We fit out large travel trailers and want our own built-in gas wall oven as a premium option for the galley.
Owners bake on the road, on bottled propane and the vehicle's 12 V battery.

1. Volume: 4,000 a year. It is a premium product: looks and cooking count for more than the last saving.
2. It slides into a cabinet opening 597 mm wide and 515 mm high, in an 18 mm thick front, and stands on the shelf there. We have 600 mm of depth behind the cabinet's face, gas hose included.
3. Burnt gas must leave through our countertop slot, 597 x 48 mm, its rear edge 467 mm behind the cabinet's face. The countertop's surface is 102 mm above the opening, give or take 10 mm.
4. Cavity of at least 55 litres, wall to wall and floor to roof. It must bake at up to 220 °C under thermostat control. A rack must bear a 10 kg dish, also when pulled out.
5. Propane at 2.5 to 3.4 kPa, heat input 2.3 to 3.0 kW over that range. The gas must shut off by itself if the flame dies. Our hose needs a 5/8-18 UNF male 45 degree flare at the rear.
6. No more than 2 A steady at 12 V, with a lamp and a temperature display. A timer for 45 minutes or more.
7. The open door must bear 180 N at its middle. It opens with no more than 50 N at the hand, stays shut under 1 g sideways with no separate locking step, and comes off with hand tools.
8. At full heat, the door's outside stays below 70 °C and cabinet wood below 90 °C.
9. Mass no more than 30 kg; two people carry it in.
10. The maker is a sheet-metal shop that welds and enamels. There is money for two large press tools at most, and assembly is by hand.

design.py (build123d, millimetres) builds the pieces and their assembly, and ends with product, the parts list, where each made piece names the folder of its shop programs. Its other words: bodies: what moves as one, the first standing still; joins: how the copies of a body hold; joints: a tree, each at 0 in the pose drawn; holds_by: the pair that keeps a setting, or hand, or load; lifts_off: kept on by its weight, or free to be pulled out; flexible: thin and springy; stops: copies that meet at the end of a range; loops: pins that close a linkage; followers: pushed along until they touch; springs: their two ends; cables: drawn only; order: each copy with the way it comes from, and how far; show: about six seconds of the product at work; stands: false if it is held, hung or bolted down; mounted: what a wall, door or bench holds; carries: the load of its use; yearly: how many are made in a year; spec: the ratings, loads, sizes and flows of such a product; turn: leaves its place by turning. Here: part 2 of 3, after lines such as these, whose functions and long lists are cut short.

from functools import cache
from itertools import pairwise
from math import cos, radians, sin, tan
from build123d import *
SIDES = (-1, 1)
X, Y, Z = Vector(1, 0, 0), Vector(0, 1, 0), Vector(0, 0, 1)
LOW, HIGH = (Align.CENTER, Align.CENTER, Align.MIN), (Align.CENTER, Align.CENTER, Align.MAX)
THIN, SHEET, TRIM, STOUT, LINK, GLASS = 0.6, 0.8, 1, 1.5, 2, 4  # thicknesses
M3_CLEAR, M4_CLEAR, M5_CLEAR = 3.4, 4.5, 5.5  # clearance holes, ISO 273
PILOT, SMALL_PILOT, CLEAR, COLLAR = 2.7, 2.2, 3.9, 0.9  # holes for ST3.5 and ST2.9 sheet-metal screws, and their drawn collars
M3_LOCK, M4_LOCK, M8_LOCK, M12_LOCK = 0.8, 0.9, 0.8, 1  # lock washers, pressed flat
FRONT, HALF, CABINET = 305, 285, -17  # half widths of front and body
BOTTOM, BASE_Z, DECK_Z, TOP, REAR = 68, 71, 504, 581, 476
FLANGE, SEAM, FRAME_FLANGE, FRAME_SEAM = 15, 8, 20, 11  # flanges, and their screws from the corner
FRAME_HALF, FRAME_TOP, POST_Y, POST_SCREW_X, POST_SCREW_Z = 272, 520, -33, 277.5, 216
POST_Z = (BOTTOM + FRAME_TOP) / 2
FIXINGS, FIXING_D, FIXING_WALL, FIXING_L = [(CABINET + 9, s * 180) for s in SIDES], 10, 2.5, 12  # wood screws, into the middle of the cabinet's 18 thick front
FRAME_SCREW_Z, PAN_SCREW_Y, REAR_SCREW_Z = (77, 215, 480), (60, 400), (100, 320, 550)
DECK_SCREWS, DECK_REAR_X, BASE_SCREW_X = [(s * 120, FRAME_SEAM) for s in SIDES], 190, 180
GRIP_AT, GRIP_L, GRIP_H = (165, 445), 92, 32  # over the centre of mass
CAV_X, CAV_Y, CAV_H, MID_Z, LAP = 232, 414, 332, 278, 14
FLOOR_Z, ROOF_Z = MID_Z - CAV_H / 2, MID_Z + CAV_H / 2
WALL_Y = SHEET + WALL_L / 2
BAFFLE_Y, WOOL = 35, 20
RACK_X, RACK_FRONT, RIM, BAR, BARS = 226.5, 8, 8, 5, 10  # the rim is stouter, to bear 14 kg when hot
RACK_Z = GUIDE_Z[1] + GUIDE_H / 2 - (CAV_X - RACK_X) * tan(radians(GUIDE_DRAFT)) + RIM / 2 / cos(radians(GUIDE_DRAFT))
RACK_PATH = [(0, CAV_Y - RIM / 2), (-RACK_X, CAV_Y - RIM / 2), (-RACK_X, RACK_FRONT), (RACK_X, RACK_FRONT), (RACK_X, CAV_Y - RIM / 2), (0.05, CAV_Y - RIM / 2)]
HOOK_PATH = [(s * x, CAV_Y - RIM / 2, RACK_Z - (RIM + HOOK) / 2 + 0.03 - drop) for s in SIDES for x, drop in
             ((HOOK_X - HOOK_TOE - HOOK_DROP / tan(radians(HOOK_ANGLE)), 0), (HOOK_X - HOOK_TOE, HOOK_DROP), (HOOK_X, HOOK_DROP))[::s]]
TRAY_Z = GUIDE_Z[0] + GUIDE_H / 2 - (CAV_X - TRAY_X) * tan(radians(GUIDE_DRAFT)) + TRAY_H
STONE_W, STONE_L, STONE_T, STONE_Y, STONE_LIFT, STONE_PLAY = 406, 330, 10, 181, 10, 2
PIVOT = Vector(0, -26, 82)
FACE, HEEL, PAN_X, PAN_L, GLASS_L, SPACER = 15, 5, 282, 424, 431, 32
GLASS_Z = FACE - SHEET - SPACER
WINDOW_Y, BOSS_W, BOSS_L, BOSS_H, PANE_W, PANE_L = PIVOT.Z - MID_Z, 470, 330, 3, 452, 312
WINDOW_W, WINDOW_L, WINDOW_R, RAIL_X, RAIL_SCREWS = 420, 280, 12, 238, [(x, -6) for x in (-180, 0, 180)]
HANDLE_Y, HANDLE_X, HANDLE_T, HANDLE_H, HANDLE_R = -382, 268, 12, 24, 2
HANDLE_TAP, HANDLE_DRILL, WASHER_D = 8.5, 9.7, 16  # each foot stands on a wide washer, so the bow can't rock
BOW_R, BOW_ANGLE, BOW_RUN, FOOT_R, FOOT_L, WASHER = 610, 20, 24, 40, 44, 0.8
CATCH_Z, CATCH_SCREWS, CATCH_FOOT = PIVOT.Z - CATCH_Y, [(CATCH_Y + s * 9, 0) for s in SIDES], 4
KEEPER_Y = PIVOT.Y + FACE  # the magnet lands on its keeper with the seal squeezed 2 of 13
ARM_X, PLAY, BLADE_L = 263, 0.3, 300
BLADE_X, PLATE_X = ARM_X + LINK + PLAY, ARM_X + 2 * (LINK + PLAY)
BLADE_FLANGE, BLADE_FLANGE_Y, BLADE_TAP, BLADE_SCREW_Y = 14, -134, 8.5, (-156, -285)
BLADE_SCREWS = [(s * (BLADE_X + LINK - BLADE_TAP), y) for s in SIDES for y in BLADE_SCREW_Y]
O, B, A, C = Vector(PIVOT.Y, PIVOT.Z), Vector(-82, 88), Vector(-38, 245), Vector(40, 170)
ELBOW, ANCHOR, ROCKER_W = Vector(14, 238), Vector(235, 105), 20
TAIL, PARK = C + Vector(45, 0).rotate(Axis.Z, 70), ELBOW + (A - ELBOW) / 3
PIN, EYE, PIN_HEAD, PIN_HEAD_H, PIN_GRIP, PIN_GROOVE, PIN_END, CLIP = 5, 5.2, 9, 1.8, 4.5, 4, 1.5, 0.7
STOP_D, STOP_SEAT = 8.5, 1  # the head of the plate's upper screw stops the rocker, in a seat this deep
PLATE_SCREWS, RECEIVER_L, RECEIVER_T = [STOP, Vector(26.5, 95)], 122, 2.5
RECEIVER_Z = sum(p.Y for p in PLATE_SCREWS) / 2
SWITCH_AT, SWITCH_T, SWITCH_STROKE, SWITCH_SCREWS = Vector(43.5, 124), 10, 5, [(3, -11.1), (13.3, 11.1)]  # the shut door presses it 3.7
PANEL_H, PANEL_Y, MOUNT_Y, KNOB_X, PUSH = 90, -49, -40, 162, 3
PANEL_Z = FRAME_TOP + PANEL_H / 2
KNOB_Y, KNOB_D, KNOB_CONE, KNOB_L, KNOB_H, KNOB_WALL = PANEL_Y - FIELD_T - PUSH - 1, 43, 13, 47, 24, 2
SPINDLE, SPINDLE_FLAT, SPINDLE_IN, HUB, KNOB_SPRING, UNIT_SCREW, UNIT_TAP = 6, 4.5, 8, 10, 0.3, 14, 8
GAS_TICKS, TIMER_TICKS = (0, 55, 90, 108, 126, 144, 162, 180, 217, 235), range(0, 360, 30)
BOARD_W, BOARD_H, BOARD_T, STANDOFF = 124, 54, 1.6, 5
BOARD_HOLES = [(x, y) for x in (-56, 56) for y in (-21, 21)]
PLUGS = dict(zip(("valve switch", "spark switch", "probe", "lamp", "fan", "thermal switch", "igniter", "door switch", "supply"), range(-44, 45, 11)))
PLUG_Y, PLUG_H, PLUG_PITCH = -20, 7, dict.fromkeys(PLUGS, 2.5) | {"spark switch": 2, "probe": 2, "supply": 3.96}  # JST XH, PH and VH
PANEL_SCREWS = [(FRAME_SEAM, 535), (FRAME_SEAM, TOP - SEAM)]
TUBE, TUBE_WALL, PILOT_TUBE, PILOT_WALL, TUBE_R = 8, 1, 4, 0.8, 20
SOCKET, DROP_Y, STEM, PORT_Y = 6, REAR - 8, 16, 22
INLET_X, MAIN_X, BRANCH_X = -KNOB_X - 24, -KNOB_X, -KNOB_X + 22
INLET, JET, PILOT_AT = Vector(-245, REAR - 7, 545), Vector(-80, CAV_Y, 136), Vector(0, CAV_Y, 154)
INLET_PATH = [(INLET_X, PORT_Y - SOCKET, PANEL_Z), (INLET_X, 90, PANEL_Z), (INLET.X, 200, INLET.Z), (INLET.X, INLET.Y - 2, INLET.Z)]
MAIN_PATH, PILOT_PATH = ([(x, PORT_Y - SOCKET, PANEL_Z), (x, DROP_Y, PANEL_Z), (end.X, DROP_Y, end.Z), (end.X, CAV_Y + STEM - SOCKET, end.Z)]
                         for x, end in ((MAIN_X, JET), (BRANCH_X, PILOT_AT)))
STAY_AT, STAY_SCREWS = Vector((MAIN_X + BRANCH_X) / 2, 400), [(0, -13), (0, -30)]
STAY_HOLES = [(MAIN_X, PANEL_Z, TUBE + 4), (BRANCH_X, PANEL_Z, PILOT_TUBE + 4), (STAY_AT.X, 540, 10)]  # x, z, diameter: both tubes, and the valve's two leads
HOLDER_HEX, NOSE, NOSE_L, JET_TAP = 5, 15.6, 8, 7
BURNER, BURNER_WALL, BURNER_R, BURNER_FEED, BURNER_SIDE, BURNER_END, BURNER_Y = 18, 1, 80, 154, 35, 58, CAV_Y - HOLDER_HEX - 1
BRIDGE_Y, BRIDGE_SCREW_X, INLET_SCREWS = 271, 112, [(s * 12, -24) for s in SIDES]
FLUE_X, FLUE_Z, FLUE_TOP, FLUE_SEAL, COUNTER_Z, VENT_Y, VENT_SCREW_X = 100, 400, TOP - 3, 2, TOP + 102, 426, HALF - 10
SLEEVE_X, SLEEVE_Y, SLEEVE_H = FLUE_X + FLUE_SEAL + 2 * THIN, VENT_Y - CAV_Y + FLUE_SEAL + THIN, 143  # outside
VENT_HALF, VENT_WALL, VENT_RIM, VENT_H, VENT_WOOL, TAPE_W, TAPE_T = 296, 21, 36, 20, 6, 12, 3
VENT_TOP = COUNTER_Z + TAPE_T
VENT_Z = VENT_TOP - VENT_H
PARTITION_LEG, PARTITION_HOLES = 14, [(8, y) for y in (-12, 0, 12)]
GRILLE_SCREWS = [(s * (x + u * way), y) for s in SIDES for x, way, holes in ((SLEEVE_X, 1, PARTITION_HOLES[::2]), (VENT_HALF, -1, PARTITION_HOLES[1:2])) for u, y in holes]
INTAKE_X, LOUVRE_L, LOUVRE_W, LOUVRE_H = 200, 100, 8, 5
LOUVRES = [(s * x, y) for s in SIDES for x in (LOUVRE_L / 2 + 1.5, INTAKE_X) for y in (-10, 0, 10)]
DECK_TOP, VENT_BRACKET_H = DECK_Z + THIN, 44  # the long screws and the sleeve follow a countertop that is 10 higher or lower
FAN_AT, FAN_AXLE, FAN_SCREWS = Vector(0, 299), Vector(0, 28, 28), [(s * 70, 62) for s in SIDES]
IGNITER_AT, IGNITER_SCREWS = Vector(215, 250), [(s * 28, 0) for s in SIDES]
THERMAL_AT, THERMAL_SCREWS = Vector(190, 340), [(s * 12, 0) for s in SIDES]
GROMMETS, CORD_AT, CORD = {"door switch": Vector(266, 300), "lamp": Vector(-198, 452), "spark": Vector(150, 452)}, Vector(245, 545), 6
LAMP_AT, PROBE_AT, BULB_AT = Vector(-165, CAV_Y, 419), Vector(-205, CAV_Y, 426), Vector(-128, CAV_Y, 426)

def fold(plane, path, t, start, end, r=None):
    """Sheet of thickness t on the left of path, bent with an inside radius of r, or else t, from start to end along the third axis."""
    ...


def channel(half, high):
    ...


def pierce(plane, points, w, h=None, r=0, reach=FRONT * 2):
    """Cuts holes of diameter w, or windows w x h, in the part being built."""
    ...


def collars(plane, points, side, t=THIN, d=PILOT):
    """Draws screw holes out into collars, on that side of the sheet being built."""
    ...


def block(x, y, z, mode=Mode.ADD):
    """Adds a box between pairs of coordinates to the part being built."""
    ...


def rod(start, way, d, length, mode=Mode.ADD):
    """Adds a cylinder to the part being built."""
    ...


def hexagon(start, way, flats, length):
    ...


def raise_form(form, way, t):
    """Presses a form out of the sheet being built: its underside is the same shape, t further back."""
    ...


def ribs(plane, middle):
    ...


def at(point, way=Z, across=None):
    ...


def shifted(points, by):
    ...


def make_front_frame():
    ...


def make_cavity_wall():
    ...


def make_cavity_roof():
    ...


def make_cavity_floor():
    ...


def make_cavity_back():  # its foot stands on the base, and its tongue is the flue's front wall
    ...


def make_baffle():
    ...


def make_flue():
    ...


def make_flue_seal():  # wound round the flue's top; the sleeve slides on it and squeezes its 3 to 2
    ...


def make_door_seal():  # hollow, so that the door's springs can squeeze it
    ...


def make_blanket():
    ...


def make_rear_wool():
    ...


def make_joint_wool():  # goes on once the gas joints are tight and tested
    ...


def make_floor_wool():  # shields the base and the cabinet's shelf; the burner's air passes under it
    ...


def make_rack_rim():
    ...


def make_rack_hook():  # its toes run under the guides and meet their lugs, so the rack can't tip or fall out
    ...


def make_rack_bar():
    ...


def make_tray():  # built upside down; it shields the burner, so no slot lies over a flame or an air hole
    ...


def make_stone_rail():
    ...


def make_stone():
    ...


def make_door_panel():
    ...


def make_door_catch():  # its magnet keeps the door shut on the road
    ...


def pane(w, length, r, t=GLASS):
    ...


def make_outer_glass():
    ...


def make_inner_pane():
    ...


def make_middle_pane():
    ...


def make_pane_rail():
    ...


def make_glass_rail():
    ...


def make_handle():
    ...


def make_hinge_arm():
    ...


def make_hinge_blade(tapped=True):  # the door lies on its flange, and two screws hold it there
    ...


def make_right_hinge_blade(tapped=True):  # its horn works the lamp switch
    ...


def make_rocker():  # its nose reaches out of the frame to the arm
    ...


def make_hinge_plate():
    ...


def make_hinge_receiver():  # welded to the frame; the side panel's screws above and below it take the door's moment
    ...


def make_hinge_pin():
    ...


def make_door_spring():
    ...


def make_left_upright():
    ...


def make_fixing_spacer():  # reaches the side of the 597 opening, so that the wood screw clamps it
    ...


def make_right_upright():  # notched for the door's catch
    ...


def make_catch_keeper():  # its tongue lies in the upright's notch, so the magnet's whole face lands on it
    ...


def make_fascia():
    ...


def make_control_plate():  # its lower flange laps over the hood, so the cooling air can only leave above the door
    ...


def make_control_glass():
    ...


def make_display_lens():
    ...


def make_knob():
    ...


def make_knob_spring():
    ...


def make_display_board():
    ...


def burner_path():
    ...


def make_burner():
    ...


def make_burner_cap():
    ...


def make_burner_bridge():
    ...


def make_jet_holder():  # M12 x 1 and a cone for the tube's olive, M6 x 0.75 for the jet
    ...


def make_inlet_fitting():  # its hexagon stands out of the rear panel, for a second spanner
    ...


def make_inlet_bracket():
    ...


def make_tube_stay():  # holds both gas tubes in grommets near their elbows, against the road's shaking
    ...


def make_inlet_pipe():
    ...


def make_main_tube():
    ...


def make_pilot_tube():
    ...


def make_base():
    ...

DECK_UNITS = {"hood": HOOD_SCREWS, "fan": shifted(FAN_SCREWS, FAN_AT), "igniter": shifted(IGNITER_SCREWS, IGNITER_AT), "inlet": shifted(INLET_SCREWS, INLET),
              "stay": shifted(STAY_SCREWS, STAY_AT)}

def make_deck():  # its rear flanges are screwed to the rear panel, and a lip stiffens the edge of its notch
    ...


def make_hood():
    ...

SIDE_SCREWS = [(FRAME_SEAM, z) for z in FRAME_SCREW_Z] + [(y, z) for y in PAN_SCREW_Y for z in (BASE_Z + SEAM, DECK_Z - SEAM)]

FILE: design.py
COVER_SCREWS = [PANEL_SCREWS[1], (PAN_SCREW_Y[1], TOP - SEAM)]
REAR_SCREWS = [(s * (HALF - SEAM), z) for s in SIDES for z in REAR_SCREW_Z] + [(s * DECK_REAR_X, DECK_Z - SEAM) for s in SIDES]

def make_right_panel():
    with BuildPart() as panel:
        add(fold(Plane.XY, [(THIN, 1), (THIN, REAR), (-FLANGE, REAR)], THIN, BOTTOM, TOP - 1.5))
        raise_form(ribs(Plane.YZ.offset(THIN), (REAR / 2, MID_Z)), X, THIN)
        pierce(Plane.YZ, [GRIP_AT], GRIP_L, GRIP_H, 3)
        pierce(Plane.YZ, SIDE_SCREWS + PANEL_SCREWS, CLEAR)
        collars(Plane.YZ, COVER_SCREWS[1:], -1)
        collars(Plane.XZ.offset(THIN - REAR), [(-SEAM, z) for z in REAR_SCREW_Z], 1)
    return panel.part


def make_left_panel():
    return make_right_panel().mirror(Plane.YZ)


def make_rear_panel():
    with BuildPart() as panel:
        block((-HALF, HALF), (0, THIN), (BOTTOM, TOP - 1))
        raise_form(ribs(Plane((0, THIN, 0), -X, Y), (0, MID_Z)), Y, THIN)
        pierce(Plane.XZ, REAR_SCREWS, CLEAR)
        pierce(Plane.XZ, [(INLET.X, INLET.Z)], 22)
        pierce(Plane.XZ, [CORD_AT], 12.3)
    return panel.part


def make_top_cover():  # built upside down
    with BuildPart() as cover:
        add(fold(Plane.XZ, channel(HALF + 2 * THIN, FLANGE), THIN, CABINET + 1, REAR))
        add(fold(Plane.YZ, [(VENT_Y, 0), (REAR + 2, 0), (REAR + 2, FLANGE)], THIN, 2 - HALF, HALF - 2))  # laps over the rear panel
        raise_form(ribs(Plane.XY.offset(THIN), (0, 165)), Z, THIN)
        pierce(Plane.XY, [(x, y) for x in range(-161, 162, 14) for y in range(305, 376, 14)], 8)  # the fan's intake
        pierce(Plane.XY, [(0, VENT_Y)], 2 * FLUE_X + 16, 2 * (SLEEVE_Y + VENT_WOOL + 2))
        pierce(Plane.XY, [(s * VENT_SCREW_X, VENT_Y) for s in SIDES], 12)
        pierce(Plane.YZ, [(y, SEAM) for y, z in COVER_SCREWS], CLEAR)
    return cover.part


def make_vent_bracket():  # stands on both feet beside the deck's flange, which takes the screw's pull to the side panel
    top, leg, end = VENT_BRACKET_H - STOUT, 9, 24
    with BuildPart() as bracket:
        add(fold(Plane.YZ, [(-end, 0), (-leg, 0), (-leg, top), (leg, top), (leg, 0), (end, 0)], STOUT, -8, 8))
        pierce(Plane.XY, [(0, 0)], 5.4)
    return bracket.part


def make_flue_sleeve():  # two of them, lapped, slide over the flue and lead its gas right up to the grille
    return fold(Plane.XY, channel(SLEEVE_X - THIN / 2, 22), THIN, -SLEEVE_H, 0)


def slab(length, t, high):
    with BuildPart() as soft:
        block((-length / 2, length / 2), (0, t), (-high, 0))
    return soft.part


def make_sleeve_wool():  # between the sleeve and the countertop's slot
    return slab(2 * FLUE_X, VENT_WOOL, SLEEVE_H - VENT_H)


def make_vent_wool():  # squeezed between sleeve, channel and grille
    return slab(2 * SLEEVE_X, VENT_WALL - SHEET - SLEEVE_Y, VENT_H - SHEET)


def make_vent_tape():  # between the channel's flange and the countertop
    return slab(2 * VENT_HALF, TAPE_W, TAPE_T)


def make_vent_partition():  # takes the grille's screws; the inner two carry the sleeve by its ends
    half = VENT_WALL - 2 * SHEET
    with BuildPart() as partition:
        add(fold(Plane.XZ, [(PARTITION_LEG, VENT_H), (0, VENT_H), (0, 0), (PARTITION_LEG, 0)], SHEET, -half, half))
        pierce(Plane.XY, PARTITION_HOLES[1:2], 4, reach=2)  # locates it in the die and for welding
        collars(Plane.XY.offset(VENT_H - SHEET), PARTITION_HOLES, -1, SHEET)
    return partition.part


def make_vent_channel():  # hangs in the countertop slot of 597 x 48, with 3 of air each side
    with BuildPart() as vent:
        add(fold(Plane.YZ, [(-VENT_RIM, VENT_H), *channel(VENT_WALL, VENT_H), (VENT_RIM, VENT_H)], SHEET, -VENT_HALF, VENT_HALF))
        pierce(Plane.XY, [(0, 0)], 2 * SLEEVE_X + 2, 2 * SLEEVE_Y + 4, 1)  # the hot sleeve passes without touching
        pierce(Plane.XY, [(s * INTAKE_X, 0) for s in SIDES], LOUVRE_L, 24, 12)  # cooling air comes in here
        pierce(Plane.XY, [(s * VENT_SCREW_X, 0) for s in SIDES], M4_CLEAR)
    return vent.part


def make_grille():
    w, half = LOUVRE_W / 2, LOUVRE_L / 2
    with BuildPart() as louvre:
        with BuildSketch(Plane.YZ):
            Polygon((-w, 0), (w, 0), (-w, LOUVRE_H), align=None)
        extrude(amount=half, both=True)
        with BuildSketch(Plane.XZ):
            Polygon((-half, 0), (half, 0), (half - LOUVRE_H, LOUVRE_H), (LOUVRE_H - half, LOUVRE_H), align=None)
        extrude(amount=w, both=True, mode=Mode.INTERSECT)
    with BuildPart() as grille:
        Box(2 * FRONT, 2 * VENT_RIM + 2, SHEET, align=LOW)
        raise_form(Compound([Pos(x, y, SHEET) * louvre.part for x, y in LOUVRES]), Z, SHEET)
        pierce(Plane.XY, GRILLE_SCREWS, CLEAR)
    return grille.part


# ---------------------------------------------------------------- bought units

VALVE_Y = MOUNT_Y + TRIM
PORT_END = PORT_Y - VALVE_Y
VALVE_PORTS = [(INLET_X + KNOB_X, 12, TUBE), (MAIN_X + KNOB_X, 12, TUBE), (BRANCH_X + KNOB_X, 8, PILOT_TUBE)]  # x, thread, tube
VALVE_TABS, COCK = (-9, -3, 3, 9), 12


def unit_face():
    """The spindle's bore and two M4 holes of the unit being built."""
    rod((0, 0, 0), Y, SPINDLE + 0.1, 11 + PUSH, Mode.SUBTRACT)
    for s in SIDES:
        rod((s * UNIT_SCREW, 0, 0), Y, 4, UNIT_TAP, Mode.SUBTRACT)


def make_gas_valve():
    with BuildPart() as valve:
        block((-20, 20), (0, UNIT_TAP), (-7, 7))
        rod((0, 0, 0), Y, 22, 30)
        block((-34, 30), (30, PORT_END - 10), (-11, 11))
        rod((0, 40, 0), -Z, 20, 22)  # thermostat capsule
        rod((21, 40, 0), -Z, 12, 26)  # flame failure magnet
        block((-12, 12), (8, 26), (-20, -10))  # two microswitches
        for x in VALVE_TABS:
            block((x - 0.4, x + 0.4), (14, 19), (-26, -20))
        for x, thread, tube in VALVE_PORTS:
            rod((x, PORT_END, 0), -Y, thread, 10)
            rod((x, PORT_END, 0), -Y, tube + 0.1, SOCKET, Mode.SUBTRACT)
            rod((x, PORT_END, 0), -Y, tube - 2, 22, Mode.SUBTRACT)
        rod((0, 14, 0), Y, COCK + 0.1, 30 + PUSH, Mode.SUBTRACT)
        rod((0, 41, 0), -X, 4, -VALVE_PORTS[0][0], Mode.SUBTRACT)  # from the inlet to the plug
        rod((0, 50, 0), X, 2, VALVE_PORTS[2][0], Mode.SUBTRACT)  # to the pilot
        unit_face()
    return valve.part


def make_timer():
    with BuildPart() as timer:
        rod((0, 0, 0), Y, 50, 20)
        fillet(timer.edges().group_by(Axis.Y)[-1], 6)  # bell
        unit_face()
    return timer.part


def make_spindle():
    out = VALVE_Y - KNOB_Y + SPINDLE_IN
    with BuildPart() as spindle:
        rod((0, 11, 0), -Y, SPINDLE, out + 11)
        block((-SPINDLE, SPINDLE), (-out, SPINDLE_IN + 1 - out), (SPINDLE_FLAT - SPINDLE / 2, SPINDLE), Mode.SUBTRACT)
    return spindle.part

def make_valve_spindle():  # the groove in its plug meets the inlet from the pilot's setting on
    with BuildPart() as spindle:
        add(make_spindle())
        rod((0, 0, 0), Y, SPINDLE, 14)
        rod((0, 14, 0), Y, COCK, 30)
        rod((0, 36, 0), Y, 5, 8, Mode.SUBTRACT)
        with BuildSketch(Plane.XZ.offset(-36)):
            Polygon((0, 0), *[Vector(-COCK, 0).rotate(Axis.Z, -angle) for angle in (GAS_TICKS[1] - 10, 110, 180, GAS_TICKS[-1] + 10)], align=None)
        extrude(amount=6, dir=Y, mode=Mode.SUBTRACT)
    return spindle.part


def make_jet():
    with BuildPart() as jet:
        Cylinder(3, 4.5, align=HIGH)
        hexagon((0, 0, 0), Z, 7, 2.5)
        rod((0, 0, 2.5), Z, 5, 1)
        rod((0, 0, -4.5), Z, 3, 6.5, Mode.SUBTRACT)
        Cylinder(0.425, 8, mode=Mode.SUBTRACT)
    return jet.part


def make_pilot():
    with BuildPart() as pilot:
        block((-24, 24), (-2, 0), (-9, 9))
        rod((0, STEM, 0), -Y, 8, STEM + 30)
        block((-12, 12), (-36, -20), (3, 5))  # hood
        for x in (-16, 16):  # thermocouple and electrode
            rod((x, 12, 0), -Y, 7, 26)
            rod((x, -12, 0), Vector(-x, -30, 0), 3, 22)
        rod((0, STEM, 0), -Y, PILOT_TUBE + 0.1, SOCKET, Mode.SUBTRACT)
        rod((0, STEM, 0), -Y, 2, STEM + 30, Mode.SUBTRACT)
    return pilot.part


def make_sensor(d, length):
    with BuildPart() as sensor:
        hexagon((0, SHEET, 0), Y, 12, 4)
        rod((0, SHEET, 0), -Y, 8, 9)
        rod((0, 0, 0), -Y, d, length)
    return sensor.part


def make_lamp_holder():
    with BuildPart() as holder:
        Cylinder(23, 1, align=LOW)
        Cylinder(17.6, 14, align=HIGH)
        with Locations((0, 0, -SHEET - 0.1)):
            Cone(17, 18.3, 6, align=HIGH)  # snaps behind the wall
        Cylinder(11, 22, align=HIGH)
        with Locations((-5, 0, -22), (5, 0, -22)):
            Box(0.8, 4.8, 6, align=HIGH)
        rod((0, 0, -12), Z, 30, 13, Mode.SUBTRACT)
    return holder.part


def make_lamp_bulb():
    with BuildPart() as bulb:
        rod((0, 0, -12), Z, 12, 22)
        fillet(bulb.edges().group_by(Axis.Z)[-1], 5)
    return bulb.part


def make_lamp_cover():
    with BuildPart() as cover:
        rod((0, 0, 1), Z, 42, 15)
        fillet(cover.edges().group_by(Axis.Z)[-1], 8)
        offset(amount=-3, openings=cover.faces().sort_by(Axis.Z)[0])
    return cover.part


def make_fan_housing():
    with BuildPart() as housing:
        block((-92, 92), (0, 54), (0, 52))
        block((-80, 80), (54, 70), (0, THIN))
        rod(FAN_AXLE + X * 92, X, 32, 30)  # motor
        rod(FAN_AXLE - X * 90, X, 42, 180, Mode.SUBTRACT)
        rod(FAN_AXLE - X * 92, X, 3.1, 190, Mode.SUBTRACT)
        for x in range(-89, 90, 10):  # guarded intake
            block((x, x + 8), (12, 44), (FAN_AXLE.Z, 52), Mode.SUBTRACT)
        block((-90, 90), (0, FAN_AXLE.Y), (1, 12), Mode.SUBTRACT)  # outlet
        for y in (-4, 4):
            block((122, 128), (FAN_AXLE.Y + y - 0.4, FAN_AXLE.Y + y + 0.4), (FAN_AXLE.Z - 2, FAN_AXLE.Z + 2))
        pierce(Plane.XY, FAN_SCREWS, CLEAR)
    return housing.part


def make_fan_wheel():
    with BuildPart() as wheel:
        with BuildSketch(Plane.YZ):
            with PolarLocations(15, 14):
                Rectangle(6, 0.8, rotation=30)
        extrude(amount=88, both=True)
        for s in SIDES:
            rod(X * s * 88, X * s, 38, 1.8)
            rod(X * s * 88, X * s, 3, 4 + 3 * (s + 1))
    return wheel.part


def make_igniter():
    with BuildPart() as igniter:
        Box(42, 30, 24, align=LOW)
        Box(66, 12, THIN, align=LOW)
        with Locations((-8, -18, 14), (8, -18, 14)):
            Box(0.8, 6, 4.8)
        rod((0, 15, 14), Y, 8, 8)  # high-tension socket
        pierce(Plane.XY, IGNITER_SCREWS, CLEAR)
    return igniter.part


def make_thermal_switch():
    with BuildPart() as switch:
        Cylinder(8.5, 2, align=LOW)
        Cylinder(7.5, 11, align=LOW)
        add(pane(32, 20.2, 10, THIN))
        with Locations((-6, 0, 11), (6, 0, 11)):
            Box(0.8, 6.3, 9, align=LOW)
        pierce(Plane.XY, THERMAL_SCREWS, M3_CLEAR)
    return switch.part


def make_door_switch():
    with BuildPart() as switch:
        block((-SWITCH_T, 0), (0, 16), (-14, 14))
        block((0.4 - SWITCH_T, -0.4), (0, SWITCH_STROKE + 3), (-4.1, 4.1), Mode.SUBTRACT)
        for z in (-6, 4):
            block((-7.4, -2.6), (16, 24), (z - 0.4, z + 0.4))
        pierce(Plane.YZ, SWITCH_SCREWS, 3.1)
    return switch.part


def make_switch_button():
    with BuildPart() as button:
        block((0.5 - SWITCH_T, -0.5), (-SWITCH_STROKE, 3), (-4, 4))
    return button.part


def make_grip():
    with BuildPart() as grip:
        add(pane(GRIP_L + 10, GRIP_H + 10, 6, 2))
        add(Pos(0, 0, -20) * pane(GRIP_L - 0.4, GRIP_H - 0.4, 3, 20))
        with BuildSketch(Plane.YZ):  # barbs
            for s in SIDES:
                Polygon((s * (GRIP_H / 2 - 1), -THIN), (s * (GRIP_H / 2 + 0.6), -THIN), (s * (GRIP_H / 2 - 1), -8), align=None)
        extrude(amount=15, both=True)
        add(Pos(0, 0, -18) * pane(GRIP_L - 4, GRIP_H - 4, 2, 20), mode=Mode.SUBTRACT)
    return grip.part


def make_grommet(hole=10, bore=7):
    r = hole / 2
    with BuildPart() as grommet:
        Cylinder(r + 2, 2, align=LOW)
        Cylinder(r - 0.05, THIN, align=HIGH)
        with Locations((0, 0, -THIN)):
            Cone(r - 0.8, r + 0.6, 4, align=HIGH)
        Cylinder(bore / 2, 20, mode=Mode.SUBTRACT)
    return grommet.part


def make_gland():
    with BuildPart() as gland:
        rod((0, 0, 5.5), Z, 16.8, 16.5)
        fillet(gland.edges().group_by(Axis.Z)[-1], 3)
        rod((0, 0, -8), Z, 12, 14)
        hexagon((0, 0, 0), Z, 15, 3.5)
        rod((0, 0, -8), Z, CORD, 30, Mode.SUBTRACT)
    return gland.part


# ---------------------------------------------------------------- fasteners

def sleeve(d, bore, length):
    with BuildPart() as tube:
        Cylinder(d / 2, length, align=LOW)
        Cylinder(bore / 2, length, align=LOW, mode=Mode.SUBTRACT)
    return tube.part


def make_screw(d, length, head, high, point=0):
    with BuildPart() as screw:
        Cylinder(head / 2, high, align=LOW)
        fillet(screw.edges().group_by(Axis.Z)[-1], high / 2)
        Cylinder(d / 2, length, align=HIGH)
        chamfer(screw.edges().group_by(Axis.Z)[0], point or d / 10)
        with Locations(Pos(Z=high), Pos(Z=high) * Rot(Z=90)):
            Box(head / 2, d / 5, high / 2, align=HIGH, mode=Mode.SUBTRACT)
    return screw.part


def make_nut(flats, high, thread, tube=0):
    """A nut, or with tube a compression nut with its olive."""
    with BuildPart() as nut:
        hexagon((0, 0, 0), Z, flats, high)
        rod((0, 0, 0), Z, tube or thread, high, Mode.SUBTRACT)
        rod((0, 0, 0), Z, thread, NUT_THREAD, Mode.SUBTRACT)
    return nut.part


NUT_THREAD = 7


def make_flange_nut(flats, high, thread, flange):
    with BuildPart() as nut:
        add([make_nut(flats, high, thread), sleeve(flange, thread, thread / 5)])
    return nut.part


def make_weld_nut():  # M5
    with BuildPart() as nut:
        Box(9, 9, 4.2, align=LOW)
        Hole(2.5)
    return nut.part


def make_cap_screw():  # M5 x 10
    with BuildPart() as screw:
        Cylinder(STOP_D / 2, 5, align=LOW)
        Cylinder(2.5, 10, align=HIGH)
        chamfer(screw.edges().group_by(Axis.Z)[0] + screw.edges().group_by(Axis.Z)[-1], 0.5)
        with BuildSketch(Plane.XY.offset(5)):
            RegularPolygon(2, 6, major_radius=False)
        extrude(amount=-2.75, mode=Mode.SUBTRACT)
    return screw.part


def make_clip():
    with BuildPart() as clip:
        add(sleeve(9, PIN_GROOVE, CLIP))
        with BuildSketch():
            Polygon((0, -1.6), (5, -1.8), (5, 1.8), (0, 1.6), align=None)
        extrude(amount=CLIP, mode=Mode.SUBTRACT)
    return clip.part


def make_clinch_nut():
    with BuildPart() as nut:
        add([sleeve(7.9, 4, 2), Pos(Z=-0.9) * sleeve(5.4, 4, 0.9)])
    return nut.part


# Sheet-metal screws: where each head bears, and the way it faces
SCREWS = {
    "base": [((s * BASE_SCREW_X, CAV_Y + FRAME_SEAM, BASE_Z), -Z) for s in SIDES],
    "deck": [((x, y, DECK_TOP), Z) for x, y in DECK_SCREWS],
    **{unit: [((x, y, DECK_TOP + (STOUT if unit == "inlet" else THIN)), Z) for x, y in points] for unit, points in DECK_UNITS.items()},
    "sides": [((s * (HALF + THIN), y, z), X * s) for s in SIDES for y, z in SIDE_SCREWS],
    "uprights": [((s * POST_SCREW_X, -TRIM, POST_Z + k * POST_SCREW_Z), -Y) for s in SIDES for k in SIDES],
    "controls": [((s * (HALF + THIN), *PANEL_SCREWS[0]), X * s) for s in SIDES],
    "rear": [((x, REAR + THIN, z), Y) for x, z in REAR_SCREWS],
    "cover": [((s * (HALF + 2 * THIN), y, z), X * s) for s in SIDES for y, z in COVER_SCREWS],
    "door": [(PIVOT + (x, HEEL, z), Y) for x, z in RAIL_SCREWS],
    "grille": [((x, VENT_Y + y, VENT_TOP + 2 * SHEET), Z) for x, y in GRILLE_SCREWS],
}
# Lock washers: where each lies, and the way it faces
HANDLE_SEATS = [(PIVOT + (s * HANDLE_X, HANDLE_Y, FACE), Z) for s in SIDES]
UNIT_SEATS = [(Vector(s * KNOB_X + k * UNIT_SCREW, MOUNT_Y, PANEL_Z), -Y) for s in SIDES for k in SIDES]
VENT_SEATS = [(Vector(s * VENT_SCREW_X, VENT_Y, VENT_Z + SHEET), Z) for s in SIDES]
BLADE_SEATS = [(PIVOT + (x, y, FACE), Z) for x, y in BLADE_SCREWS]
WALL_SEATS = [(PILOT_AT + Y * SHEET, Y), (PROBE_AT, -Y), (BULB_AT, -Y)]
# Hinge pins, left then right: door pivot, door to arm, arm to rocker, rocker pivot; and the x under each head
PINS = [(s, p, x) for s in SIDES for p, x in ((O, BLADE_X), (B, ARM_X), (A, ARM_X), (C, BLADE_X))]


def layer(side, x, point):
    """The place of a link whose inner face lies x from the middle."""
    return Pos(x if side > 0 else -x - LINK, point.X, point.Y)


def spot(x, point):
    return Vector(x, point.X, point.Y)


SPRING_X, BOARD_Y = BLADE_X + LINK / 2, MOUNT_Y + STANDOFF + BOARD_T
TIMER_AT, VALVE_AT, DOOR_SWITCH = Vector(KNOB_X, VALVE_Y, PANEL_Z), Vector(-KNOB_X, VALVE_Y, PANEL_Z), spot(PLATE_X, SWITCH_AT)
ON_DECK, BURNER_AT = Z * DECK_TOP, Vector(JET.X, BURNER_Y, JET.Z)
MAIN_EYE, PILOT_EYE, LEAD_EYE = (Vector(x, STAY_AT.Y, z) for x, z, d in STAY_HOLES)

if __name__ == "__main__":
    wall, receiver, plate, rocker, arm = make_cavity_wall(), make_hinge_receiver(), make_hinge_plate(), make_rocker(), make_hinge_arm()
    pin, clip, spring, bar, knob, grip = make_hinge_pin(), make_clip(), make_door_spring(), make_rack_bar(), make_knob(), make_grip()
    stone_rail, pane_rail, vent_bracket, flue_sleeve = make_stone_rail(), make_pane_rail(), make_vent_bracket(), make_flue_sleeve()
    fixing, partition, knob_spring, grommet = make_fixing_spacer(), make_vent_partition(), make_knob_spring(), make_grommet()
    sleeve_wool, vent_wool, vent_tape = make_sleeve_wool(), make_vent_wool(), make_vent_tape()
    screw, small_screw, m5x10 = make_screw(3.5, 9.5, 6.6, 2.9, 1.4), make_screw(2.9, 6.5, 5.5, 2.4, 1.15), make_cap_screw()
    m3, m4 = {n: make_screw(3, n, 5.6, 2.4) for n in (6, 16)}, {n: make_screw(4, n, 8, 3.1) for n in (8, 10, 45, 140)}
    m3_nut, m4_nut, m5_nut, m8_nut = make_nut(5.5, 4, 3), make_flange_nut(7, 4.6, 4, 10), make_weld_nut(), make_nut(13, 4, 8)
    m3_lock, m4_lock, m8_lock = sleeve(6.2, 3.1, M3_LOCK), sleeve(7.6, 4.1, M4_LOCK), sleeve(15, 8.4, M8_LOCK)
    tube_nut, pilot_nut = make_nut(14, 13, 12, TUBE), make_nut(10, 12, 8, PILOT_TUBE)
    spacer, washer, standoff, clinch_nut = sleeve(10, 4.3, SPACER), sleeve(WASHER_D, 4.3, WASHER), sleeve(4.2, 3, STANDOFF), make_clinch_nut()
    door, over = Pos(PIVOT), Rot(0, 180, 0)
    assembly = Compound(children=[
        Location() * make_front_frame(),  # Front frame-1
        Pos(Z=FLOOR_Z) * over * make_cavity_floor(),  # Cavity floor-1
        Pos(Z=ROOF_Z) * make_cavity_roof(),  # Cavity roof-1
        *[at((s * CAV_X, WALL_Y, MID_Z), X * -s, Y * -s) * wall for s in SIDES],  # Cavity wall
        Pos(Y=CAV_Y) * make_cavity_back(),  # Cavity back-1
        Pos(0, BAFFLE_Y, ROOF_Z) * make_baffle(),  # Baffle-1
        Pos(0, CAV_Y + SHEET, FLUE_Z) * make_flue(),  # Flue-1
        at((0, VENT_Y, FLUE_TOP), -Z, X) * make_flue_seal(),  # Flue seal-1
        at((0, 0, MID_Z), -Y, X) * make_door_seal(),  # Door seal-1
        Pos(Z=BASE_Z + THIN) * make_blanket(),  # Blanket-1
        Pos(Y=CAV_Y + SHEET) * make_rear_wool(),  # Rear wool-1
        Pos(Y=CAV_Y + SHEET) * make_joint_wool(),  # Joint wool-1
        Pos(Z=FLOOR_Z - SHEET) * make_floor_wool(),  # Floor wool-1
        Pos(*RACK_PATH[0], RACK_Z) * make_rack_rim(),  # Rack rim-1
        Pos(HOOK_PATH[0]) * make_rack_hook(),  # Rack hook-1
        *[Pos(RACK_X * (2 * (k + 1) / (BARS + 1) - 1), RACK_FRONT - 1.5, RACK_Z + (RIM + BAR) / 2 - 0.03) * bar for k in range(BARS)],  # Rack bar
        Pos(Z=TRAY_Z) * over * make_tray(),  # Tray-1
        *[at((s * (STONE_W / 2 + STONE_PLAY), STONE_Y, TRAY_Z), Z, X * s) * stone_rail for s in SIDES],  # Stone rail
        Pos(0, STONE_Y, TRAY_Z + STONE_LIFT) * make_stone(),  # Stone-1
        door * make_door_panel(),  # Door panel-1
        door * Pos(0, WINDOW_Y, FACE + BOSS_H) * make_inner_pane(),  # Inner pane-1
        door * Pos(0, WINDOW_Y, -GLASS) * make_middle_pane(),  # Middle pane-1
        door * Pos(Z=GLASS_Z) * make_outer_glass(),  # Outer glass-1
        *[door * at((s * RAIL_X, WINDOW_Y, 0), Z, X * s) * pane_rail for s in SIDES],  # Pane rail
        door * Pos(0, HEEL - SHEET, GLASS_Z) * make_glass_rail(),  # Glass rail-1
        door * Pos(0, HANDLE_Y, GLASS_Z - GLASS - WASHER) * make_handle(),  # Handle-1
        *[door * Pos(s * HANDLE_X, HANDLE_Y, GLASS_Z) * spacer for s in SIDES],  # Handle spacer
        *[door * Pos(s * HANDLE_X, HANDLE_Y, GLASS_Z - GLASS - WASHER) * washer for s in SIDES],  # Handle washer
        *[at(p + way * M4_LOCK, way) * m4[45] for p, way in HANDLE_SEATS],  # Handle screw
        door * Pos(X=PAN_X) * make_door_catch(),  # Door catch-1
        *[door * at((PAN_X + CATCH_FOOT, y, z), X) * m4[10] for y, z in CATCH_SCREWS],  # Catch screw
        *[door * at((PAN_X - SHEET, y, z), -X) * m4_nut for y, z in CATCH_SCREWS],  # Catch nut
        layer(-1, BLADE_X, O) * make_hinge_blade(),  # Hinge blade-1
        layer(1, BLADE_X, O) * make_right_hinge_blade(),  # Right hinge blade-1
        *[at(p + way * M4_LOCK, way) * m4[8] for p, way in BLADE_SEATS],  # Blade screw
        *[layer(s, ARM_X, B) * arm for s in SIDES],  # Hinge arm
        *[layer(s, BLADE_X, C) * rocker for s in SIDES],  # Rocker
        *[layer(s, PLATE_X, O) * plate for s in SIDES],  # Hinge plate

        *[at((s * (PLATE_X + LINK), 0, RECEIVER_Z), Z * s, X * s) * receiver for s in SIDES],  # Hinge receiver
        *[at(spot(s * x, p), X * -s) * pin for s, p, x in PINS],  # Hinge pin
        *[at(spot(s * (x + PIN_GRIP + 0.02), p), X * s, Z if p == B else -Z) * clip for s, p, x in PINS],  # Clip
        *[at(spot(s * PLATE_X, p), X * -s) * m5x10 for s in SIDES for p in PLATE_SCREWS],  # Hinge screw
        *[at(spot(s * (PLATE_X + LINK + RECEIVER_T), p), X * s, Y) * m5_nut for s in SIDES for p in PLATE_SCREWS],  # Hinge nut
        *[at(spot(s * SPRING_X, TAIL), spot(0, ANCHOR - TAIL), X) * spring for s in SIDES],  # Door spring
        Pos(DOOR_SWITCH) * make_door_switch(),  # Door switch-1
        Pos(DOOR_SWITCH) * make_switch_button(),  # Switch button-1
        *[at(DOOR_SWITCH + (-SWITCH_T, y, z), -X) * m3[16] for y, z in SWITCH_SCREWS],  # Switch screw
        *[at(DOOR_SWITCH + (LINK, y, z), X) * m3_nut for y, z in SWITCH_SCREWS],  # Switch nut
        Pos(-HALF, 0, POST_Z) * over * make_left_upright(),  # Left upright-1
        Pos(HALF, 0, POST_Z) * make_right_upright(),  # Right upright-1
        *[at((s * (HALF + TRIM), y, POST_Z + z), X * s) * fixing for s in SIDES for y, z in FIXINGS],  # Fixing spacer
        Pos(HALF + TRIM, KEEPER_Y, CATCH_Z) * make_catch_keeper(),  # Catch keeper-1
        at((0, PANEL_Y, PANEL_Z), Y, X) * make_fascia(),  # Fascia-1
        Pos(0, MOUNT_Y, PANEL_Z) * make_control_plate(),  # Control plate-1
        at((0, PANEL_Y, PANEL_Z), -Y, X) * make_control_glass(),  # Control glass-1
        at((0, PANEL_Y, PANEL_Z), -Y, X) * make_display_lens(),  # Display lens-1
        *[at((s * KNOB_X, KNOB_Y, PANEL_Z), -Y, X) * knob for s in SIDES],  # Knob
        *[at((s * KNOB_X, KNOB_Y, PANEL_Z), -Y, X) * knob_spring for s in SIDES],  # Knob spring
        at((0, BOARD_Y, PANEL_Z), -Y, X) * make_display_board(),  # Display board-1
        *[at((x, MOUNT_Y, PANEL_Z + z), Y) * standoff for x, z in BOARD_HOLES],  # Standoff
        *[at((x, BOARD_Y, PANEL_Z + z), Y) * m3_lock for x, z in BOARD_HOLES],  # Board washer
        *[at((x, BOARD_Y + M3_LOCK, PANEL_Z + z), Y) * m3[6] for x, z in BOARD_HOLES],  # Board screw
        Pos(VALVE_AT) * make_gas_valve(),  # Gas valve-1
        Pos(VALVE_AT) * make_valve_spindle(),  # Valve spindle-1
        Pos(TIMER_AT) * make_timer(),  # Timer-1
        Pos(TIMER_AT) * make_spindle(),  # Timer spindle-1
        *[at(p + way * M4_LOCK, way) * m4[8] for p, way in UNIT_SEATS],  # Unit screw
        Pos(BURNER_AT) * make_burner(),  # Burner-1
        at(BURNER_AT + burner_path() @ 1, -X) * make_burner_cap(),  # Burner cap-1
        Pos(0, BRIDGE_Y, FLOOR_Z) * make_burner_bridge(),  # Burner bridge-1
        *[Pos(s * BRIDGE_SCREW_X, BRIDGE_Y, FLOOR_Z + TRIM) * screw for s in SIDES],  # Burner screw
        at(JET, Y, X) * make_jet_holder(),  # Jet holder-1
        at(JET + Y * SHEET, Y) * sleeve(20.5, 13, M12_LOCK),  # Holder washer-1
        at(JET + Y * (SHEET + M12_LOCK), Y, X) * make_nut(18, 6, 12),  # Holder nut-1
        at(JET - Y * (HOLDER_HEX + NOSE_L), -Y) * make_jet(),  # Jet-1
        Pos(PILOT_AT) * make_pilot(),  # Pilot-1
        Pos(PROBE_AT) * make_sensor(4, 50),  # Probe-1
        Pos(BULB_AT) * make_sensor(5, 65),  # Thermostat bulb-1
        *[at(p, way) * m8_lock for p, way in WALL_SEATS],  # Wall washer
        *[at(p + way * M8_LOCK, way, X) * m8_nut for p, way in WALL_SEATS],  # Wall nut
        Pos(INLET_PATH[0]) * make_inlet_pipe(),  # Inlet pipe-1
        at(INLET, Y, X) * make_inlet_fitting(),  # Inlet fitting-1
        Pos(INLET.X, INLET.Y, DECK_TOP) * make_inlet_bracket(),  # Inlet bracket-1
        Pos(MAIN_PATH[0]) * make_main_tube(),  # Main tube-1
        Pos(PILOT_PATH[0]) * make_pilot_tube(),  # Pilot tube-1
        Pos(ON_DECK + STAY_AT) * make_tube_stay(),  # Tube stay-1
        at(MAIN_EYE, Y) * make_grommet(STAY_HOLES[0][2], TUBE),  # Main grommet-1
        at(PILOT_EYE, Y) * make_grommet(STAY_HOLES[1][2], PILOT_TUBE),  # Pilot grommet-1
        *[at(Vector(p) + Y * (SOCKET - NUT_THREAD), Y, X) * tube_nut for p in (INLET_PATH[0], MAIN_PATH[0], MAIN_PATH[-1])],  # Tube nut
        *[at(Vector(p) + Y * (SOCKET - NUT_THREAD), Y, X) * pilot_nut for p in (PILOT_PATH[0], PILOT_PATH[-1])],  # Pilot nut
        at(LAMP_AT, -Y, X) * make_lamp_holder(),  # Lamp holder-1
        at(LAMP_AT, -Y, X) * make_lamp_bulb(),  # Lamp bulb-1
        at(LAMP_AT, -Y, X) * make_lamp_cover(),  # Lamp cover-1
        Pos(Z=BASE_Z) * make_base(),  # Base-1
        Pos(Z=DECK_Z) * make_deck(),  # Deck-1
        Pos(ON_DECK) * make_hood(),  # Hood-1
        Pos(ON_DECK + FAN_AT) * make_fan_housing(),  # Fan housing-1
        Pos(ON_DECK + FAN_AT + FAN_AXLE) * make_fan_wheel(),  # Fan wheel-1
        Pos(ON_DECK + IGNITER_AT) * make_igniter(),  # Igniter-1
        Pos(ON_DECK + THERMAL_AT) * make_thermal_switch(),  # Thermal switch-1
        *[Pos(x, y, DECK_TOP + THIN) * small_screw for x, y in shifted(THERMAL_SCREWS, THERMAL_AT)],  # Small screw
        *[place * grommet for place in [Pos(ON_DECK + p) for p in GROMMETS.values()] + [at(LEAD_EYE, Y)]],  # Grommet
        at((CORD_AT.X, REAR + THIN, CORD_AT.Y), Y, X) * make_gland(),  # Cord gland-1
        at((CORD_AT.X, REAR, CORD_AT.Y), -Y, X) * make_nut(15, 2.8, 12),  # Gland nut-1
        Pos(X=-HALF) * make_left_panel(),  # Left panel-1
        Pos(X=HALF) * make_right_panel(),  # Right panel-1
        *[at((s * (HALF + THIN), *GRIP_AT), X * s, Y) * grip for s in SIDES],  # Carrying grip
        Pos(Y=REAR) * make_rear_panel(),  # Rear panel-1
        Pos(Z=TOP) * over * make_top_cover(),  # Top cover-1
        *[Pos(s * VENT_SCREW_X, VENT_Y, DECK_TOP) * vent_bracket for s in SIDES],  # Vent bracket
        *[at((s * VENT_SCREW_X, VENT_Y, DECK_TOP + VENT_BRACKET_H - STOUT), -Z) * clinch_nut for s in SIDES],  # Clinch nut
        *[at((s * THIN / 2, VENT_Y - s * SLEEVE_Y, VENT_TOP), Z, X * s) * flue_sleeve for s in SIDES],  # Flue sleeve
        *[at((0, VENT_Y + s * SLEEVE_Y, VENT_Z), Z, X * s) * sleeve_wool for s in SIDES],  # Sleeve wool
        *[at((0, VENT_Y + s * SLEEVE_Y, VENT_TOP + SHEET), Z, X * s) * vent_wool for s in SIDES],  # Vent wool
        *[at((0, VENT_Y + s * (VENT_RIM - TAPE_W), VENT_TOP), Z, X * s) * vent_tape for s in SIDES],  # Vent tape
        Pos(0, VENT_Y, VENT_Z) * make_vent_channel(),  # Vent channel-1
        *[at((s * x, VENT_Y, VENT_Z + SHEET), Z, X * s * way) * partition for s in SIDES for x, way in ((SLEEVE_X, 1), (VENT_HALF, -1))],  # Vent partition
        *[at(p + way * M4_LOCK, way) * m4[140] for p, way in VENT_SEATS],  # Vent screw
        *[at(p, way) * m4_lock for p, way in HANDLE_SEATS + UNIT_SEATS + VENT_SEATS + BLADE_SEATS],  # Lock washer
        Pos(0, VENT_Y, VENT_TOP + SHEET) * make_grille(),  # Grille-1
        *[at(point, way) * screw for seats in SCREWS.values() for point, way in seats],  # Screw
    ])


def copies(name, *numbers):
    return [f"{name}-{n}" for n in numbers or (1,)]


def put(names, way, travel=60):
    return {"put": names, "from": way, "travel": travel}


def drive(key):
    """The steps that drive one set of sheet-metal screws, a side at a time."""
    seats = [(name, tuple(way)) for name, places in SCREWS.items() for point, way in places]
    return [put([f"Screw-{n}" for n, seat in enumerate(seats, 1) if seat == (key, way)], way, 20) for way in dict.fromkeys(way for name, way in seats if name == key)]


def lead(plug, way, ends, via, d=2):
    """Both wires from a plug on the board, over the points via, to the two tabs of a unit. As in the vehicle, black (pin 1) is plus and white is minus."""
    return [{"d": d, "finish": colour, "through": [["frame", (PLUGS[plug] + k * PLUG_PITCH[plug] / 2, BOARD_Y + PLUG_H, PANEL_Z + PLUG_Y), Y],
                                                   *[["frame", Vector(p) + (k * 1.1, 0, 0), heading] for p, heading in via], ["frame", end, way]]}
            for k, end, colour in zip(SIDES, ends, ("white rubber", "black rubber"))]


def down_through(place, z):
    """From above the deck, down through it at that place, to the height z."""
    return [((place.X, place.Y - 60, 548), Y), ((place.X, place.Y, DECK_Z + 10), -Z), ((place.X, place.Y, z), -Z)]


def line(d, finish, *points):
    return {"d": d, "finish": finish, "through": [["frame", point, heading] for point, heading in points]}


def made(material, finish, *names, **more):
    return {name: {"folder": name.lower().replace(" ", "_"), "material": material, "finish": finish, **more} for name in names}


def bought(what, material, finish, grams, *threads, **more):
    return {"bought": what, "material": material, "finish": finish, "grams": grams, "threads": list(threads), **more}


def thread(male, d, pitch, start, way, length):
    return {"male": male, "d": d, "pitch": pitch, "from": Vector(start), "to": Vector(start) + way * length}


def fit_pin(n):
    s, point, x = PINS[n - 1]
    return [put(copies("Hinge pin", n), X * -s, 12), put(copies("Clip", n), -Z if point == B else Z, 12)]


DC01, DX51, INOX, S235, S355 = "steel DC01", "galvanised steel DX51D", "stainless steel 430", "mild steel S235", "structural steel S355"
VALVE = "oven gas thermostat 175 to 245 C, 3 kW, with flame failure device, pilot outlet and two microswitches"
TIMER, FAN, SWITCH = "clockwork timer 60 min with bell", "cross-flow fan 12 V 3 W, wheel 38 x 180", "door switch 12 V 5 A, plunger stroke 5, opens when pressed 1.5"
LAMP = "oven lamp 12 V 15 W, G9, with holder and glass cover, 300 C"
UNIT_THREADS = [thread(False, 4, 0.7, (s * UNIT_SCREW, 0, 0), Y, UNIT_TAP) for s in SIDES]
HINGES, BLADES = [("left", -1, 1), ("right", 1, 2)], ["Hinge blade-1", "Right hinge blade-1"]
FIT_SWITCH = [put(["Door switch-1", "Switch button-1"], -X), put(copies("Switch screw", 1, 2), -X), put(copies("Switch nut", 1, 2), X)]
RACK_BARS, PARTITIONS = copies("Rack bar", *range(1, BARS + 1)), copies("Vent partition", 1, 2, 3, 4)
STAY_GROMMETS = ["Main grommet-1", "Pilot grommet-1", "Grommet-4"]
RACK, TRAY = ["Rack rim-1", "Rack hook-1", *RACK_BARS], ["Tray-1", "Stone rail-1", "Stone rail-2"]

product = {
    "name": "Built-in propane oven for recreational vehicles",
    "yearly": 4000,
    "pieces": {
        **made(DC01, "white enamel paint", "Front frame", "Cavity floor", "Cavity roof", "Cavity wall", "Cavity back", "Baffle", "Flue", "Door panel", "Pane rail", "Tray", "Stone rail"),
        **made(S235, "white enamel paint", "Hinge receiver"),
        **{name: made(S355, "zinc steel", name, threads=[thread(False, 4, 0.7, (x, y, FACE - SHEET), -Z, LINK) for y in BLADE_SCREW_Y])[name]
           for name, x in (("Hinge blade", BLADE_TAP), ("Right hinge blade", LINK - BLADE_TAP))},
        **made(DX51, "zinc steel", "Base", "Deck", "Hood", "Left panel", "Right panel", "Rear panel", "Top cover", "Control plate", "Glass rail", "Vent bracket", "Tube stay"),
        **made(INOX, "stainless steel", "Fascia", "Left upright", "Right upright", "Catch keeper", "Vent channel", "Vent partition", "Grille", "Flue sleeve"),
        **made("stainless steel 304", "stainless steel", "Burner", "Burner cap", "Burner bridge", "Inlet pipe", "Inlet bracket", "Fixing spacer"),
        **made(S235, "black enamel paint", "Rack rim", "Rack bar", "Rack hook"),
        **made(S355, "zinc steel", "Hinge plate"),
        **made("alloy steel 42CrMo4", "blackened steel", "Hinge arm"),
        **made("alloy steel 42CrMo4", "zinc steel", "Rocker"),
        **made("case-hardening steel 16MnCr5", "zinc steel", "Hinge pin"),
        **made("spring steel", "steel", "Door spring"),
        **made("aluminium 6063-T6", "aluminium", "Handle", threads=[thread(False, 4, 0.7, (s * HANDLE_X, 0, 0), -Z, HANDLE_TAP) for s in SIDES]),
        **made("aluminium 6061-T4", "aluminium", "Main tube", "Pilot tube"),
        **made("brass C360", "brass", "Jet holder", "Inlet fitting"),
        **made("PBT-GF30", "light grey plastic", "Knob"),
        **made("FR4", "black plastic", "Display board"),
        "Outer glass": bought("toughened glass 610 x 436 x 4, drilled", "glass", "clear glass", 2660),
        "Middle pane": bought("toughened low-emissivity oven glass 452 x 300 x 4", "glass", "clear glass", 1360),
        "Inner pane": bought("toughened low-emissivity oven glass 452 x 312 x 4", "glass", "clear glass", 1410),
        "Control glass": bought("toughened glass 494 x 55 x 3, pierced and etched", "glass", "white ceramic", 180),
        "Display lens": bought("tinted glass 87 x 29 x 3", "glass", "clear glass", 19),
        "Stone": bought("cordierite baking stone 406 x 330 x 10", "ceramic", "white ceramic", 2400),
        "Door seal": bought("oven door seal, hollow silicone loop with studs, 250 C", "silicone", "light grey rubber", 70),
        "Blanket": bought("glass wool blanket 20 mm, cut to size", "glass wool", "#e0cf7a paint", 470),
        **{name: bought(f"glass wool slab {t} mm, cut to size", "glass wool", "#e0cf7a paint", grams) for name, t, grams in (
            ("Rear wool", WOOL, 110), ("Joint wool", WOOL, 45), ("Floor wool", WOOL, 160), ("Sleeve wool", VENT_WOOL, 15), ("Vent wool", VENT_WOOL, 2.5))},
        "Flue seal": bought("glass-fibre felt tape 20 x 3, self-adhesive, 550 C", "glass felt", "white paint", 14),
        "Vent tape": bought("glass-fibre felt tape 12 x 3, self-adhesive, 550 C", "glass felt", "black paint", 11),
        "Gas valve": bought(VALVE, "aluminium", "aluminium", 210, *UNIT_THREADS, *[thread(True, d, 1, (x, PORT_END, 0), -Y, 10) for x, d, tube in VALVE_PORTS]),
        "Valve spindle": bought(VALVE, "brass", "brass", 32),
        "Thermostat bulb": bought("bulb of the gas thermostat, with M8x1 gland", "stainless steel", "stainless steel", 14, thread(True, 8, 1, (0, SHEET, 0), -Y, 9)),
        "Timer": bought(TIMER, "steel", "zinc steel", 70, *UNIT_THREADS),
        "Timer spindle": bought(TIMER, "brass", "brass", 9),
        "Jet": bought("gas jet M6x0.75, 0.85 mm", "brass", "brass", 1.6, thread(True, 6, 0.75, (0, 0, 0), -Z, 4.5)),
        "Pilot": bought("pilot burner with spark electrode and thermocouple, M8x1", "stainless steel", "stainless steel", 45, thread(True, 8, 1, (0, 0, 0), Y, STEM)),
        "Probe": bought("oven probe Pt1000, 400 C, M8x1, with glass-braided leads", "stainless steel", "stainless steel", 12, thread(True, 8, 1, (0, SHEET, 0), -Y, 9)),
        "Tube nut": bought("compression nut M12x1 with olive, for 8 mm tube", "brass", "brass", 10, thread(False, 12, 1, (0, 0, 0), Z, NUT_THREAD)),
        "Pilot nut": bought("compression nut M8x1 with olive, for 4 mm tube", "brass", "brass", 5, thread(False, 8, 1, (0, 0, 0), Z, NUT_THREAD)),
        "Lamp holder": bought(LAMP, "ceramic", "white ceramic", 30),
        "Lamp bulb": bought(LAMP, "glass", "clear glass", 3),
        "Lamp cover": bought(LAMP, "glass", "clear glass", 19),
        "Fan housing": bought(FAN, "steel", "zinc steel", 290),
        "Fan wheel": bought(FAN, "aluminium", "aluminium", 40),
        "Igniter": bought("spark igniter 12 V 1 W, earthed through its foot", "pbt", "black plastic", 45),

        "Thermal switch": bought("bimetal disc thermostat, 60 C, closes when hot, 10 A", "phenolic", "black plastic", 6),
        "Door switch": bought(SWITCH, "pbt", "black plastic", 7),
        "Switch button": bought(SWITCH, "pbt", "red plastic", 0.5),
        "Carrying grip": bought("snap-in recessed grip for a cut-out of 92 x 32", "PA6", "black plastic", 20),
        "Grommet": bought("split silicone grommet for a 10 mm hole", "silicone", "black rubber", 0.7, flexible=True),
        "Main grommet": bought("silicone grommet for a 12 mm hole, bore 8", "silicone", "black rubber", 0.9, flexible=True),
        "Pilot grommet": bought("silicone grommet for an 8 mm hole, bore 4", "silicone", "black rubber", 0.5, flexible=True),
        "Gland nut": bought("hex lock nut M12x1.5, 15 across flats, 2.8 high", "brass", "nickel", 2.3, thread(False, 12, 1.5, (0, 0, 0), Z, 2.8)),
        "Door catch": bought("magnetic catch 30 x 24 x 15, samarium-cobalt, 80 N, 200 C", "PPS-GF40", "light grey plastic", 25),
        "Knob spring": bought("barbed knob spring clip for a 6 x 4.5 D-shaft", "spring steel", "blackened steel", 0.4, flexible=True),
        "Handle spacer": bought("round spacer M4 x 32, outside 10, PPS", "PPS-GF40", "black plastic", 3),
        "Handle washer": bought("large nylon washer M4, 4.3 x 16 x 0.8", "PA6", "white plastic", 0.2),
        "Vent screw": bought("long pan head screw M4 x 140", "steel", "zinc steel", 14, thread(True, 4, 0.7, (0, 0, -140), Z, 40)),
        "Hinge nut": bought("square weld nut M5, DIN 928", "steel", "steel", 2, thread(False, 5, 0.8, (0, 0, 0), Z, 4.2)),
        "Catch nut": bought("serrated flange nut M4, class 8, zinc plated", "steel", "zinc steel", 1.5, thread(False, 4, 0.7, (0, 0, 0), Z, 4.6)),
        "Lock washer": bought("spring lock washer M4, DIN 127 B, 4.1 x 7.6 x 0.9", "steel", "zinc steel", 0.2),
        "Board washer": bought("spring lock washer M3, DIN 127 B, 3.1 x 6.2 x 0.8", "steel", "zinc steel", 0.1),
        "Wall washer": bought("serrated lock washer M8, DIN 6798 A, 8.4 x 15 x 0.8", "stainless steel", "stainless steel", 0.7),
        "Holder washer": bought("serrated lock washer M12, DIN 6798 A, 13 x 20.5 x 1", "stainless steel", "stainless steel", 1.5),
        "Clip": {"bought": "DIN6799 4", "flexible": True},
        **{name: {"bought": size, "material": "stainless steel", "finish": "stainless steel"} for name, size in {
            "Burner screw": "TAPPING 3.5x9.5", "Holder nut": "ISO4035 M12x1", "Wall nut": "ISO4035 M8x1"}.items()},
        **{name: {"bought": size} for name, size in {
            "Screw": "TAPPING 3.5x9.5", "Small screw": "TAPPING 2.9x6.5", "Handle screw": "ISO7045 M4x45", "Catch screw": "ISO7045 M4x10",
            "Hinge screw": "ISO4762 M5x10", "Switch screw": "ISO7045 M3x16", "Switch nut": "ISO10511 M3", "Board screw": "ISO7045 M3x6", "Standoff": "STANDOFF M3x5",
            "Unit screw": "ISO7045 M4x8", "Blade screw": "ISO7045 M4x8", "Clinch nut": "CLINCH M4", "Cord gland": "GLAND M12"}.items()},
    },
